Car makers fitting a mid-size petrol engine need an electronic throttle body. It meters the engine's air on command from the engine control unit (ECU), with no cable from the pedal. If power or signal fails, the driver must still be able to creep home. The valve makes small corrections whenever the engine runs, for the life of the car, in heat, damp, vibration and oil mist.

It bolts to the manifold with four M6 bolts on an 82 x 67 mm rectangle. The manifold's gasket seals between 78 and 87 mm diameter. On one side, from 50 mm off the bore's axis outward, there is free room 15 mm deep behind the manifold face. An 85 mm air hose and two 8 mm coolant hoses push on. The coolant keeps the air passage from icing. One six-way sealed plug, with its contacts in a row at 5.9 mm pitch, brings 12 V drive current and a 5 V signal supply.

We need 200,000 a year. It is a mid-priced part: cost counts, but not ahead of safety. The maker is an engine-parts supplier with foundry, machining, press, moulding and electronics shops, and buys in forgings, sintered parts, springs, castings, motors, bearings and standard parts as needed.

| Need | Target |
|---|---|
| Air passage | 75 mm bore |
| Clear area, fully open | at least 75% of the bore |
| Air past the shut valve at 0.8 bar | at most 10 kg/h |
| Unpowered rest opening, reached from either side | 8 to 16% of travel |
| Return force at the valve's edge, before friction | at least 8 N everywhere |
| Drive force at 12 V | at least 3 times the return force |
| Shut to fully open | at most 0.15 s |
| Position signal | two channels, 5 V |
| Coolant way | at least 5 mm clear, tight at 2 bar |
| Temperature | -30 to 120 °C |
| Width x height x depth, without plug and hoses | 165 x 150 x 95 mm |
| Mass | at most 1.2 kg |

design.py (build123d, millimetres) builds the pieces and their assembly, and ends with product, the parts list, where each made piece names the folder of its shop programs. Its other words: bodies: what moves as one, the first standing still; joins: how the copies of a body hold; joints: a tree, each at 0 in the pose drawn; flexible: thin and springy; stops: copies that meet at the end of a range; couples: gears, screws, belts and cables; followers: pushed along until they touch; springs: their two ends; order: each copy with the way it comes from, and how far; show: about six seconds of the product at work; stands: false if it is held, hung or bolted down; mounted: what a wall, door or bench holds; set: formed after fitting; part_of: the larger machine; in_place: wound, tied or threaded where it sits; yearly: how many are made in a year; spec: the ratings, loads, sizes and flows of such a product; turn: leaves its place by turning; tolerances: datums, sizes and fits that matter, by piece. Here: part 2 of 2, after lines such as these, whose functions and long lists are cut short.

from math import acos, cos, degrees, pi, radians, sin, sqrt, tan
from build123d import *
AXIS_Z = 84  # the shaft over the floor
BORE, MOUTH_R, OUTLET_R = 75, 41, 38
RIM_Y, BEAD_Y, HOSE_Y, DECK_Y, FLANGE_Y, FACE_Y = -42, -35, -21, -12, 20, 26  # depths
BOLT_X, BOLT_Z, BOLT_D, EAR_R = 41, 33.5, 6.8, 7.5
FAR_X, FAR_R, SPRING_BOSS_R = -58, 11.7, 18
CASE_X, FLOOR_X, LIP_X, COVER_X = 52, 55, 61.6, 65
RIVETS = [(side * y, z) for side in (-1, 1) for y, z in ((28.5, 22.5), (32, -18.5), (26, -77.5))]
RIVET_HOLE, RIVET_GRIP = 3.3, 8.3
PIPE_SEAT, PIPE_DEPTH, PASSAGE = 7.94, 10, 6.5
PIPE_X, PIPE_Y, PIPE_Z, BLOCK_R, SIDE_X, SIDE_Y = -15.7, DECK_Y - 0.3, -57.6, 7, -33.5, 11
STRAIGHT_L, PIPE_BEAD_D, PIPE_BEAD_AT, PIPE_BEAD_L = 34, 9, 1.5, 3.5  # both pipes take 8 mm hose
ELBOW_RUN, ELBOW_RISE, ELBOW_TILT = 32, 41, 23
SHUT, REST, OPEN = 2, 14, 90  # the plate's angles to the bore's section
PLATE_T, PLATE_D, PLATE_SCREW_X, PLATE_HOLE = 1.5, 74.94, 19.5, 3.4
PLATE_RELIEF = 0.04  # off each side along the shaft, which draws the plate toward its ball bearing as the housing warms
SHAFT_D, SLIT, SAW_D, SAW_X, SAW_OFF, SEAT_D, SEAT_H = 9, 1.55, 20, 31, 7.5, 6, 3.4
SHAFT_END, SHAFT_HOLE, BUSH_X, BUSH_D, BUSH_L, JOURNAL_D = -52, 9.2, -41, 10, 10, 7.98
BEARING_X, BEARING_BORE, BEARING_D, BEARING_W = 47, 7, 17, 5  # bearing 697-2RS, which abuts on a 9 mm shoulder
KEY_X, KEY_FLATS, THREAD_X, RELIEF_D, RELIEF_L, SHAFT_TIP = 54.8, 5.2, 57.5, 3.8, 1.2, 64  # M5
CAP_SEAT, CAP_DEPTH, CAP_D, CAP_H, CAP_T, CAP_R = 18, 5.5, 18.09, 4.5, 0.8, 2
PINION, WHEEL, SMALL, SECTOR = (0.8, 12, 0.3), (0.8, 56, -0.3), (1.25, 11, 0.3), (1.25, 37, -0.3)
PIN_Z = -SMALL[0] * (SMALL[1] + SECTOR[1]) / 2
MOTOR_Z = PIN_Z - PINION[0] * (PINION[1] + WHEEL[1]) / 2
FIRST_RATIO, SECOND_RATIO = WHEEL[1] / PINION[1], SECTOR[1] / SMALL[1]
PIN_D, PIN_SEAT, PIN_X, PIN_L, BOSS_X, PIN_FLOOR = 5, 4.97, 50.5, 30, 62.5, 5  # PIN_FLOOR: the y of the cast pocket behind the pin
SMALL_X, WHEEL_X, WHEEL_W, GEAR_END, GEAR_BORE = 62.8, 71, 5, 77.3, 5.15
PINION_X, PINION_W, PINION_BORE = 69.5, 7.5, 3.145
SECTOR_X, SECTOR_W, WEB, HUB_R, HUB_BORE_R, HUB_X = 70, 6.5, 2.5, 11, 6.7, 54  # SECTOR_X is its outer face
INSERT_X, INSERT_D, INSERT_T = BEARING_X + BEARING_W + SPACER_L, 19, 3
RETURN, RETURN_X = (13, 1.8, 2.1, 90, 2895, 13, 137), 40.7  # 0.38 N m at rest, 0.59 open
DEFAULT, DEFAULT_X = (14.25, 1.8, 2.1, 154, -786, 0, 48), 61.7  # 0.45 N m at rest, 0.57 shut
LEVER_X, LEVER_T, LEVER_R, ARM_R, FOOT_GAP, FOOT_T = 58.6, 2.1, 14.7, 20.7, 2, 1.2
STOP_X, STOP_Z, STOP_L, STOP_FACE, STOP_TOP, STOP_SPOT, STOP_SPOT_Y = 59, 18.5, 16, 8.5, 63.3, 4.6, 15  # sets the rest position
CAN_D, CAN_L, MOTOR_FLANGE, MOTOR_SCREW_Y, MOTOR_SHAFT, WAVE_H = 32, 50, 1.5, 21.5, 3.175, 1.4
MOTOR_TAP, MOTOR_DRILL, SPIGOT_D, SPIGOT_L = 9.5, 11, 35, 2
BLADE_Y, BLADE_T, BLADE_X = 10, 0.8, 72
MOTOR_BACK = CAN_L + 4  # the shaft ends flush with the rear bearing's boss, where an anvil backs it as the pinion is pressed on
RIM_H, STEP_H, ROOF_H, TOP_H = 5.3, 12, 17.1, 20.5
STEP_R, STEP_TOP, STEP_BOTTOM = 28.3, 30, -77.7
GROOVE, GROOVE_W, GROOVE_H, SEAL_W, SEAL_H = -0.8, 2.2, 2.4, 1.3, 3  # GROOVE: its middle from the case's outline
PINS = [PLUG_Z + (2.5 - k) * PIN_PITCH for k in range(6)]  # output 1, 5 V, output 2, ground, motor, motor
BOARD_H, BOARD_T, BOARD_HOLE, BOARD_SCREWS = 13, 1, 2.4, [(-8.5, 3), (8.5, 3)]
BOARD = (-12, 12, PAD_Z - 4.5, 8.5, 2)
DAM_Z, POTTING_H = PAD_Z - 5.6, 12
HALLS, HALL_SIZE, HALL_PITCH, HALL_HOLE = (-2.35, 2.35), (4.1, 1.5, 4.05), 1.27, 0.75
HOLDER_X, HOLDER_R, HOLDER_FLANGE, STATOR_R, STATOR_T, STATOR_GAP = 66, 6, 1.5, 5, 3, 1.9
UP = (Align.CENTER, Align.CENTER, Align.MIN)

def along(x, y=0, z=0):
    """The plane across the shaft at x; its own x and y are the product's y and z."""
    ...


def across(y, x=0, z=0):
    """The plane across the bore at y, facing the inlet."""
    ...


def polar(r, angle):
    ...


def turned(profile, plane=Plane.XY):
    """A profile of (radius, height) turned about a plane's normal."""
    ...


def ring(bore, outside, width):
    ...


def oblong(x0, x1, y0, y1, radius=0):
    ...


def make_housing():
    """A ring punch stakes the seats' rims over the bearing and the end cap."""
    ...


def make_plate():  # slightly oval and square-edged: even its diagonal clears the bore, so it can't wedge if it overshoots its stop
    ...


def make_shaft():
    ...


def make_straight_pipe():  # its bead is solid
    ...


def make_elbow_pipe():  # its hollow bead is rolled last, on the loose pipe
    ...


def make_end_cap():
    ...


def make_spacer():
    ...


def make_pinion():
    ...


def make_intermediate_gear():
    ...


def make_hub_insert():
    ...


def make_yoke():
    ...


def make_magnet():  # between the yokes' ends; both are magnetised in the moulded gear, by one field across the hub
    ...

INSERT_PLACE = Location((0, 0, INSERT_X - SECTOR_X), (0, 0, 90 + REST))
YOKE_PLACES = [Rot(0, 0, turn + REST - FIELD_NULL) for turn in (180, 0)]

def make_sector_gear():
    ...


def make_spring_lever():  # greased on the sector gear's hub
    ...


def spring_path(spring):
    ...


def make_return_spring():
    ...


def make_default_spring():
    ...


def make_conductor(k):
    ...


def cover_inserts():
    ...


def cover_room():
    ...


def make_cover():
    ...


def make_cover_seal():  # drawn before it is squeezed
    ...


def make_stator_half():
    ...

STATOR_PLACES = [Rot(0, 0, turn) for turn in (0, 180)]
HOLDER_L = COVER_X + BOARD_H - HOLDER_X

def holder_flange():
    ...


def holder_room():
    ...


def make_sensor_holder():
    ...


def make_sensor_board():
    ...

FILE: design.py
def make_hall_ic():
    with BuildPart() as ic:
        Box(*HALL_SIZE, align=UP)
        with GridLocations(HALL_PITCH, 1, 3, 1):
            Box(0.45, 0.45, HOLDER_L + BOARD_T + 1, align=UP)
    return ic.part


def make_sensor_potting():  # fills the holder round the Hall ICs and their leads
    with BuildPart() as potting:
        add(holder_room())
        add([Pos(y, 0) * make_hall_ic() for y in HALLS], mode=Mode.SUBTRACT)
    return potting.part

def make_board_potting():  # fills the cover's dome up to the dam, round the board and its solder joints
    with BuildPart() as potting:
        add(cover_room())
        with BuildSketch(Plane.XY.offset(POTTING_H)):
            add(oblong(-STEP_R, STEP_R, DAM_Z, STEP_TOP))
        extrude(amount=TOP_H, mode=Mode.INTERSECT)
        for outline, height in ((oblong(*BOARD), BOARD_T), (holder_flange(), -HOLDER_FLANGE)):
            with BuildSketch(Plane.XY.offset(BOARD_H)):
                add(outline)
            extrude(amount=height, mode=Mode.SUBTRACT)
        add(cover_inserts() + [Pos(y, 0, HOLDER_X - COVER_X) * make_hall_ic() for y in HALLS], mode=Mode.SUBTRACT)
    return potting.part


def make_motor():
    with BuildPart() as motor:
        add(turned([(0, -MOTOR_BACK), (6, -MOTOR_BACK), (6, -CAN_L), (CAN_D / 2 - 1, -CAN_L), (CAN_D / 2, 1 - CAN_L), (CAN_D / 2, -SPIGOT_L),
                    (SPIGOT_D / 2, -SPIGOT_L), (SPIGOT_D / 2, 0), (14, 0), (14, 7), (5, 7), (5, 11.5), (0, 11.5)]))
        with BuildSketch():
            Circle(18.5)
            SlotCenterToCenter(2 * MOTOR_SCREW_Y, 8.4)
            with GridLocations(2 * MOTOR_SCREW_Y, 1, 2, 1):
                Circle(2.2, mode=Mode.SUBTRACT)
        extrude(amount=MOTOR_FLANGE)
        with Locations(*[(y, PINS[5] - MOTOR_Z) for y in (-BLADE_Y, BLADE_Y)]):
            Box(2.8, BLADE_T, BLADE_X - FLOOR_X, align=UP)  # terminals
        Hole(MOTOR_SHAFT / 2 + 0.02)
    return motor.part


def make_motor_shaft():
    with BuildPart() as shaft:
        Cylinder(MOTOR_SHAFT / 2, PINION_X + PINION_W - FLOOR_X + MOTOR_BACK, align=UP)
    return shaft.part


def make_wave_washer():
    wave = (WAVE_H - 0.3) / 2
    edge = lambda r: Edge.make_spline([(*polar(r, a), wave + wave * cos(radians(3 * a))) for a in range(0, 360, 10)], periodic=True)
    with BuildPart() as washer:
        extrude(Face.make_surface_from_curves(edge(10.7), edge(12.8)), amount=0.3, dir=(0, 0, 1))
    return washer.part


def pan_screw(d, length, head, high):
    with BuildPart() as screw:
        add(turned([(0, -length), (0.38 * d, -length), (d / 2, 0.12 * d - length), (d / 2, 0), (head / 2, 0), (head / 2, high), (0, high)]))
        fillet(screw.edges().filter_by(GeomType.CIRCLE).sort_by(Axis.Z)[-1], 0.55 * high)
        for turn in (30, 120):  # cross recess
            with BuildSketch(Plane.XZ.rotated((0, 0, turn))):
                Polygon((-0.15 * d, 0.3 * high), (0.15 * d, 0.3 * high), (0.55 * d, high), (-0.55 * d, high))
            extrude(amount=0.11 * d, both=True, mode=Mode.SUBTRACT)
    return screw.part


def make_stop_screw():
    with BuildPart() as screw:
        add(turned([(0, -STOP_L), (1.55, -STOP_L), (2, 0.5 - STOP_L), (2, 0), (0, 0)]))
        with BuildSketch():
            RegularPolygon(1, 6, major_radius=False)
        extrude(amount=-2.5, mode=Mode.SUBTRACT)
    return screw.part


def make_nut():  # the teeth under its flange are left off
    with BuildPart() as nut:
        with BuildSketch():
            RegularPolygon(4, 6, major_radius=False)
        extrude(amount=5)
        add(turned([(0, 0), (5.9, 0), (5.9, 1), (3.9, 1.85), (0, 1.85)]))
        Hole(2.5)
    return nut.part


def make_rivet():  # as set, with the head of its mandrel
    tail = -RIVET_GRIP - 2.8
    with BuildPart() as rivet:
        with BuildSketch(Plane.XZ):
            with BuildLine():
                Polyline((3.35, 0.45), (3.35, 0), (1.6, 0), (1.6, -RIVET_GRIP))
                Spline((1.6, -RIVET_GRIP), (2.35, -RIVET_GRIP - 1), (1.3, tail), tangents=((1, 0), (-1, -0.5)))  # the bulb
                ThreePointArc((1.3, tail), (1.1, tail - 0.7), (0.5, tail - 1))
                Polyline((0.5, tail - 1), (0, tail - 1), (0, 0.4), (1, 0.4), (1, 1.3))
                ThreePointArc((1, 1.3), (2.15, 1.05), (3.35, 0.45))
            make_face()
        revolve()
    return rivet.part


def at(x, y=0, z=0):
    return along(x, y, AXIS_Z + z).location


if __name__ == "__main__":
    centre, tilted = Pos(0, 0, AXIS_Z), Pos(0, 0, AXIS_Z) * Rot(90 + REST, 0, 0)
    yoke, magnet, stator, hall = make_yoke(), make_magnet(), make_stator_half(), make_hall_ic()
    rivet = make_rivet()
    plate_screw, motor_screw, board_screw = pan_screw(3, 8, 5.6, 2.4), pan_screw(4, 8, 8, 3.1), pan_screw(2.2, 7, 4.2, 1.8)
    assembly = Compound(children=[
        centre * make_housing(),  # Housing-1
        tilted * make_shaft(),  # Shaft-1
        tilted * make_plate(),  # Plate-1
        *[tilted * Pos(x, 0, SEAT_H) * plate_screw for x in (-PLATE_SCREW_X, PLATE_SCREW_X)],  # Plate screw
        centre * across(PIPE_Y + PIPE_DEPTH, PIPE_X, PIPE_Z).location * make_straight_pipe(),  # Straight pipe-1
        centre * Location((SIDE_X + PIPE_DEPTH, SIDE_Y, PIPE_Z), (-ELBOW_TILT, 0, 0)) * make_elbow_pipe(),  # Elbow pipe-1
        at(BUSH_X - BUSH_L) * ring(8, BUSH_D, BUSH_L),  # Bush-1
        at(FAR_X + CAP_DEPTH) * Rot(180, 0, 0) * make_end_cap(),  # End cap-1
        at(BEARING_X) * ring(BEARING_BORE, 10, BEARING_W),  # Bearing inner ring-1
        at(BEARING_X) * ring(10.2, BEARING_D, BEARING_W),  # Bearing outer ring-1
        at(BEARING_X + BEARING_W) * make_spacer(),  # Spacer-1
        at(RETURN_X) * make_return_spring(),  # Return spring-1
        at(LEVER_X) * make_spring_lever(),  # Spring lever-1
        at(DEFAULT_X) * make_default_spring(),  # Default spring-1
        at(SECTOR_X) * make_sector_gear(),  # Sector gear-1
        at(SECTOR_X) * INSERT_PLACE * make_hub_insert(),  # Hub insert-1
        *[at(SECTOR_X) * place * yoke for place in YOKE_PLACES],  # Yoke
        *[at(SECTOR_X) * place * magnet for place in YOKE_PLACES],  # Magnet
        at(INSERT_X + INSERT_T) * make_nut(),  # Nut-1
        centre * Location((STOP_X, STOP_L, STOP_Z), (-90, 0, 0)) * make_stop_screw(),  # Stop screw-1
        at(PIN_X, 0, PIN_Z) * turned([(0, 0), (PIN_D / 2 - 0.2, 0), (PIN_D / 2, 0.8), (PIN_D / 2, PIN_L - 0.4), (PIN_D / 2 - 0.4, PIN_L), (0, PIN_L)]),  # Gear pin-1
        at(WHEEL_X, 0, PIN_Z) * make_intermediate_gear(),  # Intermediate gear-1
        at(FLOOR_X - CAN_L - WAVE_H, 0, MOTOR_Z) * make_wave_washer(),  # Wave washer-1
        at(FLOOR_X, 0, MOTOR_Z) * make_motor(),  # Motor-1
        at(FLOOR_X - MOTOR_BACK, 0, MOTOR_Z) * make_motor_shaft(),  # Motor shaft-1
        at(PINION_X, 0, MOTOR_Z) * Rot(0, 0, 180 / PINION[1]) * make_pinion(),  # Pinion-1
        *[at(FLOOR_X + MOTOR_FLANGE, y, MOTOR_Z) * motor_screw for y in (-MOTOR_SCREW_Y, MOTOR_SCREW_Y)],  # Motor screw
        at(COVER_X) * make_cover(),  # Cover-1
        at(COVER_X + GROOVE_H) * make_cover_seal(),  # Cover seal-1
        at(COVER_X + ROOF_H) * make_conductor(0),  # First output conductor-1
        at(COVER_X + ROOF_H) * make_conductor(1),  # Supply conductor-1
        at(COVER_X + ROOF_H) * make_conductor(2),  # Second output conductor-1
        at(COVER_X + ROOF_H) * make_conductor(3),  # Ground conductor-1
        at(COVER_X + ROOF_H) * make_conductor(4),  # Long motor contact-1
        at(COVER_X + ROOF_H) * make_conductor(5),  # Short motor contact-1
        at(COVER_X + BOARD_H) * make_sensor_board(),  # Sensor board-1
        at(HOLDER_X) * make_sensor_holder(),  # Sensor holder-1
        *[at(HOLDER_X) * place * stator for place in STATOR_PLACES],  # Stator half
        *[at(HOLDER_X, y) * hall for y in HALLS],  # Hall IC
        at(HOLDER_X) * make_sensor_potting(),  # Sensor potting-1
        at(COVER_X) * make_board_potting(),  # Board potting-1
        *[at(COVER_X + BOARD_H - HOLDER_FLANGE, *place) * Rot(180, 0, 0) * board_screw for place in BOARD_SCREWS],  # Board screw
        *[at(COVER_X + RIM_H, *place) * rivet for place in RIVETS],  # Cover rivet
    ])


def made(name, material, finish, **more):
    return {name: {"folder": name.lower().replace(" ", "_"), "material": material, "finish": finish, **more}}


SENSOR_CONDUCTORS = ["First output conductor", "Supply conductor", "Second output conductor", "Ground conductor"]
CONDUCTORS = SENSOR_CONDUCTORS + ["Long motor contact", "Short motor contact"]
STALL, COLD, VACUUM = 0.15, 1.39, 0.8  # N m at the motor at 120 °C; times as much at 20 °C; bar across the shut plate

MOTOR = f"brushed DC throttle motor 12 V 20 W, can {CAN_D} x {CAN_L}, with flange and blade terminals, stall {STALL} N m at 120 °C"
BEARING = f"sealed ball bearing 697-2RS, {BEARING_BORE} x {BEARING_D} x {BEARING_W}"  # its lips shut the gear case off from the bore
POTTING = {"bought": "two-part silicone potting compound, 50 Shore A", "material": "silicone", "finish": "grey rubber"}
FIXED_IN_HUB = ["Hub insert-1", "Yoke-1", "Yoke-2", "Magnet-1", "Magnet-2"]
TRAVEL = [SHUT - REST, OPEN - REST]
RATIO = FIRST_RATIO * SECOND_RATIO
X, LEFT = [1, 0, 0], [-1, 0, 0]
PLATE_FACE = [0, *polar(1, 180 + REST)]


def spring_tip(spring, x, end):
    return list((at(x) * Pos(spring_path(spring) @ end)).position)


product = {
    "name": "Electronic throttle body",
    "yearly": 200000,
    "part_of": "petrol engine",
    "stands": False,
    "mounted": ["Housing-1"],
    "pieces": {
        **made("Housing", "aluminium A380", "aluminium", set=True),
        **made("Shaft", "steel C45", "blackened steel", threads=[
            {"male": True, "d": 5, "pitch": 0.8, "from": [THREAD_X + RELIEF_L, 0, 0], "to": [SHAFT_TIP, 0, 0]}]),  # the black is passivated zinc
        **made("Plate", "brass C260", "brass"),  # half-hard strip
        **made("Straight pipe", "cold-heading steel C10C", "zinc steel"),
        **made("Elbow pipe", "mild steel S235", "zinc steel"),
        **made("End cap", "steel DC01", "zinc steel"),
        **made("Spacer", "free-cutting steel 11SMnPb30", "zinc steel"),
        **made("Return spring", "spring steel", "blackened steel"),  # both of oil-tempered SiCr wire, stress relieved
        **made("Default spring", "spring steel", "blackened steel"),
        **made("Spring lever", "PBT-GF30", "white plastic"),
        **made("Sector gear", "PA6-GF30", "black plastic"),
        **made("Hub insert", "structural steel S355", "zinc steel"),
        **made("Yoke", "steel DC01", "zinc steel"),
        **made("Intermediate gear", "PA6-GF30", "#d9c58c plastic"),
        **made("Pinion", "free-cutting steel 11SMnPb30", "steel"),
        **made("Cover", "PBT-GF30", "#26262b plastic"),
        **made("Cover seal", "silicone", "#a8402c rubber"),
        **{name: piece for conductor in SENSOR_CONDUCTORS for name, piece in made(conductor, "phosphor bronze", "gold").items()},
        **made("Long motor contact", "phosphor bronze", "gold", flexible=True),
        **made("Short motor contact", "phosphor bronze", "gold", flexible=True),
        **made("Sensor board", "FR4", "green plastic"),
        **made("Sensor holder", "PBT-GF30", "black plastic"),
        **made("Stator half", "steel DC01", "zinc steel"),
        "Plate screw": {"bought": "ISO7045 M3x8", "finish": "zinc steel"},
        "Motor screw": {"bought": "ISO7045 M4x8"},
        "Board screw": {"bought": "thread-forming screw for plastics 2.2 x 7, pan head", "material": "hardened steel", "finish": "zinc steel", "grams": 0.3,
                        "threads": [{"male": True, "d": 2.2, "pitch": -1, "from": [0, 0, 0], "to": [0, 0, -7]}]},
        "Stop screw": {"bought": "ISO4026 M4x16"},
        "Nut": {"bought": "serrated flange nut M5, class 8, zinc plated, DIN 6923", "material": "steel, class 8", "finish": "zinc steel", "grams": 2.1,
                "threads": [{"male": False, "d": 5, "pitch": 0.8, "from": [0, 0, 0], "to": [0, 0, 5]}]},
        "Bearing inner ring": {"bought": BEARING, "material": "bearing steel", "finish": "ground steel", "grams": 1.6},
        "Bearing outer ring": {"bought": BEARING, "material": "bearing steel", "finish": "ground steel", "grams": 3.7},
        "Bush": {"bought": "wrapped composite bush 8 x 10 x 10", "material": "mild steel strip with sintered bronze and PTFE lining",
                 "finish": "tin-plated steel", "grams": 2.1},
        "Gear pin": {"bought": "hardened dowel pin 5 m6 x 30, steel, ISO 8734", "material": "hardened steel, 60 HRC", "finish": "ground steel", "grams": 4.6},
        "Wave washer": {"bought": "wave spring washer for bearing 6000, 25.6 x 21.4 x 0.3, 40 N", "material": "spring steel", "finish": "bright steel",
                        "grams": 0.4, "flexible": True},
        "Cover rivet": {"bought": "steel blind rivet 3.2 x 12, dome, zinc steel, grip 6.5 to 8.5", "material": "mild steel", "finish": "zinc steel",
                        "grams": 1, "set": True},
        "Motor": {"bought": MOTOR, "material": "steel", "finish": "zinc steel", "grams": 185},
        "Motor shaft": {"bought": MOTOR, "material": "steel", "finish": "steel", "grams": 4.7},
        "Magnet": {"bought": "samarium-cobalt wedge magnet 4.9 x 1.4 x 5, Sm2Co17, oriented along 4.9, supplied unmagnetised", "material": "samarium-cobalt magnet", "finish": "nickel", "grams": 0.3},
        # programmed through the plug of the finished unit: 0.5 V at one stop, 4.5 V at the other, and the magnets' drift with heat
        "Hall IC": {"bought": "programmable linear Hall sensor HAL 2425, 25 to 200 mT, TO-92UT, 5 V", "material": "epoxy", "finish": "black plastic", "grams": 0.1},
        "Sensor potting": {**POTTING, "grams": 0.7},
        "Board potting": {**POTTING, "grams": 3.5},
    },
    "bodies": {
        "frame": ["Housing-1"],
        "valve": ["Shaft-1", "Plate-1", "Plate screw-1", "Plate screw-2", "Bearing inner ring-1", "Spacer-1", "Sector gear-1", *FIXED_IN_HUB, "Nut-1"],
        "lever": ["Spring lever-1"],
        "intermediate": ["Intermediate gear-1"],
        "rotor": ["Motor shaft-1", "Pinion-1"],
    },
    "joins": [
        # the pipes and the end cap go in with sealant
        *[[name, "Housing-1", "press"] for name in ("Straight pipe-1", "Elbow pipe-1", "Bush-1", "End cap-1", "Bearing outer ring-1", "Gear pin-1")],
        *[["Housing-1", name, "stake"] for name in ("End cap-1", "Bearing outer ring-1")],
        ["Bearing inner ring-1", "Shaft-1", "press"],
        ["Pinion-1", "Motor shaft-1", "press"],
        ["Plate-1", "Shaft-1", "clamp"],
        # thread locker, which also seals the stop screw
        *[[f"{name}-{k}", seat, "glue"] for name, seat in (("Plate screw", "Shaft-1"), ("Motor screw", "Housing-1")) for k in (1, 2)],
        ["Stop screw-1", "Housing-1", "glue"],
        *[["Sector gear-1", name, "overmould"] for name in FIXED_IN_HUB],
        *[["Cover-1", f"{name}-1", "overmould"] for name in CONDUCTORS],
        *[["Sensor holder-1", f"Stator half-{k}", "overmould"] for k in (1, 2)],
        *[[f"{name}-1", "Sensor board-1", "solder"] for name in SENSOR_CONDUCTORS],
        *[[f"Hall IC-{k}", "Sensor board-1", "solder"] for k in (1, 2)],
    ],
    "joints": [
        {"name": "motor", "type": "hinge", "on": "frame", "moves": "rotor", "at": [FLOOR_X, 0, AXIS_Z + MOTOR_Z], "axis": X, "range": [RATIO * a for a in TRAVEL]},
        {"name": "intermediate", "type": "hinge", "on": "frame", "moves": "intermediate", "at": [WHEEL_X, 0, AXIS_Z + PIN_Z], "axis": X,
         "range": [-SECOND_RATIO * a for a in TRAVEL[::-1]]},
        {"name": "throttle", "type": "hinge", "on": "frame", "moves": "valve", "at": [BEARING_X, 0, AXIS_Z], "axis": X, "range": TRAVEL},
        {"name": "lever", "type": "hinge", "on": "valve", "moves": "lever", "at": [LEVER_X, 0, AXIS_Z], "axis": X, "range": [0, -TRAVEL[0]]},
    ],
    "couples": [
        {"follows": "intermediate", "drive": "motor", "ratio": -1 / FIRST_RATIO, "between": ["Intermediate gear-1", "Pinion-1"]},
        {"follows": "throttle", "drive": "intermediate", "ratio": -1 / SECOND_RATIO, "between": ["Sector gear-1", "Intermediate gear-1"]},
    ],
    "followers": [{"joint": "lever", "between": ["Spring lever-1", "Sector gear-1", "Stop screw-1"], "toward": -1}],
    "stops": [
        {"joint": "motor", "at": RATIO * TRAVEL[0], "between": ["Sector gear-1", "Housing-1"]},
        {"joint": "motor", "at": RATIO * TRAVEL[1], "between": ["Sector gear-1", "Housing-1"]},
        {"joint": "lever", "at": 0, "between": ["Spring lever-1", "Sector gear-1"]},
    ],
    "springs": [
        {"copy": "Return spring-1", "from": ["frame", spring_tip(RETURN, RETURN_X, 0)], "to": ["lever", spring_tip(RETURN, RETURN_X, 1)]},
        {"copy": "Default spring-1", "from": ["lever", spring_tip(DEFAULT, DEFAULT_X, 0)], "to": ["valve", spring_tip(DEFAULT, DEFAULT_X, 1)]},
    ],
    "order": [
        {"put": ["Housing-1"]},
        {"put": ["Straight pipe-1"], "from": [0, -1, 0], "travel": 45},
        {"put": ["Elbow pipe-1", "Bush-1"], "from": LEFT, "travel": 40},
        {"put": ["Gear pin-1", "Shaft-1"], "from": X, "travel": 135},
        {"put": ["Bearing inner ring-1", "Bearing outer ring-1"], "from": X, "travel": 35},
        {"put": ["End cap-1"], "from": LEFT, "travel": 15},  # then its seat and the bearing's are staked
        {"put": ["Spacer-1"], "from": X, "travel": 20},
        {"put": ["Stop screw-1"], "from": [0, 1, 0], "travel": 40},  # set by air flow and locked once the plate is in
        # sector gear, sensor holder and cover are moulded round the pieces put before them
        {"group": "sector", "steps": [
            {"put": ["Hub insert-1", "Yoke-1", "Yoke-2"]}, {"put": ["Magnet-1", "Magnet-2"], "from": X, "travel": 10},
            {"put": ["Sector gear-1"], "from": X, "travel": 25},
            {"put": ["Default spring-1"], "from": LEFT, "travel": 20},
            # 2.5 short of home, its post in the free hook, the lever is turned forward by the preload and drops before the catch
            {"put": ["Spring lever-1"], "from": LEFT, "travel": 20},
            {"put": ["Return spring-1"], "turn": {"at": [0, 0, AXIS_Z], "axis": X, "angle": 25}, "from": LEFT, "travel": 15}]},
        # 8.5 short of home, the return spring's leg in its slot, the group is turned forward by the preload, over the stops
        {"put": ["@sector"], "from": X, "travel": 40},
        {"put": ["Nut-1"], "from": X, "travel": 30},
        # the plate slides through the slit of the opened shaft, and the two turn back together
        {"put": ["Plate-1"], "turn": {"at": [0, 0, AXIS_Z], "axis": X, "angle": TRAVEL[1]}, "from": [0, -1, 0], "travel": 90},
        {"put": ["Plate screw-1", "Plate screw-2"], "from": PLATE_FACE, "travel": 55},  # tightened with the plate held shut and centred in the bore
        {"put": ["Wave washer-1"], "from": X, "travel": 80},
        {"group": "drive", "steps": [{"put": ["Motor-1", "Motor shaft-1"]}, {"put": ["Pinion-1"], "from": X, "travel": 12}]},
        {"put": ["@drive"], "from": X, "travel": 85},
        {"put": ["Motor screw-1", "Motor screw-2"], "from": X, "travel": 35},
        {"put": ["Intermediate gear-1"], "from": X, "travel": 22},
        {"group": "holder", "steps": [{"put": ["Stator half-1", "Stator half-2"]}, {"put": ["Sensor holder-1"], "from": X, "travel": 25}]},
        {"group": "sensor", "steps": [{"put": ["Sensor board-1"]}, {"put": ["Hall IC-1", "Hall IC-2"], "from": LEFT, "travel": 10},
                                      {"put": ["@holder"], "from": LEFT, "travel": 20}, {"put": ["Sensor potting-1"], "in_place": "poured"}]},
        {"group": "cover", "steps": [{"put": [f"{name}-1" for name in CONDUCTORS]}, {"put": ["Cover-1"], "from": X, "travel": 25},
                                     {"put": ["@sensor"], "from": LEFT, "travel": 25},
                                     {"put": ["Board screw-1", "Board screw-2"], "from": LEFT, "travel": 25},
                                     {"put": ["Board potting-1"], "in_place": "poured"},
                                     {"put": ["Cover seal-1"], "from": LEFT, "travel": 10}]},
        {"put": ["@cover"], "from": X, "travel": 25},
        {"put": [f"Cover rivet-{k + 1}" for k in range(len(RIVETS))], "from": X, "travel": 30},  # set with a 7 mm extension nose
    ],
    "show": [
        {"move": {"motor": RATIO * TRAVEL[0]}, "seconds": 0.8},
        {"move": {"motor": RATIO * 25}, "seconds": 1.2},
        {"move": {"motor": RATIO * TRAVEL[1]}, "seconds": 2},
        {"move": {"motor": 0}, "seconds": 2},
    ],
    "tolerances": {
        "Housing": {"features": [{"at": [0, 0, BORE / 2], "size": "JS6"}]},
        "Plate": {"features": [{"at": [PLATE_D / 2 - PLATE_RELIEF, 0, 0], "size": [-0.016, 0.016]}]},
    },
    "spec": {
        "volts": 12, "watts": 20,
        "mates": [["Housing-1", f"holes {2 * BOLT_X} x {2 * BOLT_Z:g}"]],
        "work": [{"drive": "motor", "by": "motor", "out": "throttle", "travel": OPEN - SHUT, "newtons": 600, "rated": 1000 * STALL}],
        "loads": [{"joint": "throttle", "newton_metres": STALL * COLD * RATIO},
                  {"on": "Plate-1", "newtons": VACUUM / 10 * pi * BORE ** 2 / 4, "way": [0, 1, 0]}],
        "flows": [
            {"of": "coolant", "bar": 2, "bore": 5.5, "in": [PIPE_X, PIPE_Y + PIPE_DEPTH - STRAIGHT_L + 8, AXIS_Z + PIPE_Z],
             "out": [SIDE_X + PIPE_DEPTH - ELBOW_RUN, SIDE_Y - polar(ELBOW_RISE - 8, ELBOW_TILT)[0], AXIS_Z + PIPE_Z + polar(ELBOW_RISE - 8, ELBOW_TILT)[1]]},
            {"of": "air", "bar": VACUUM, "bore": 30, "in": [0, RIM_Y + 2, AXIS_Z + 20], "out": [0, FACE_Y - 2, AXIS_Z + 20],
             "open": {"motor": RATIO * TRAVEL[1]}, "shut": {"motor": RATIO * TRAVEL[0]}}],
    },
}
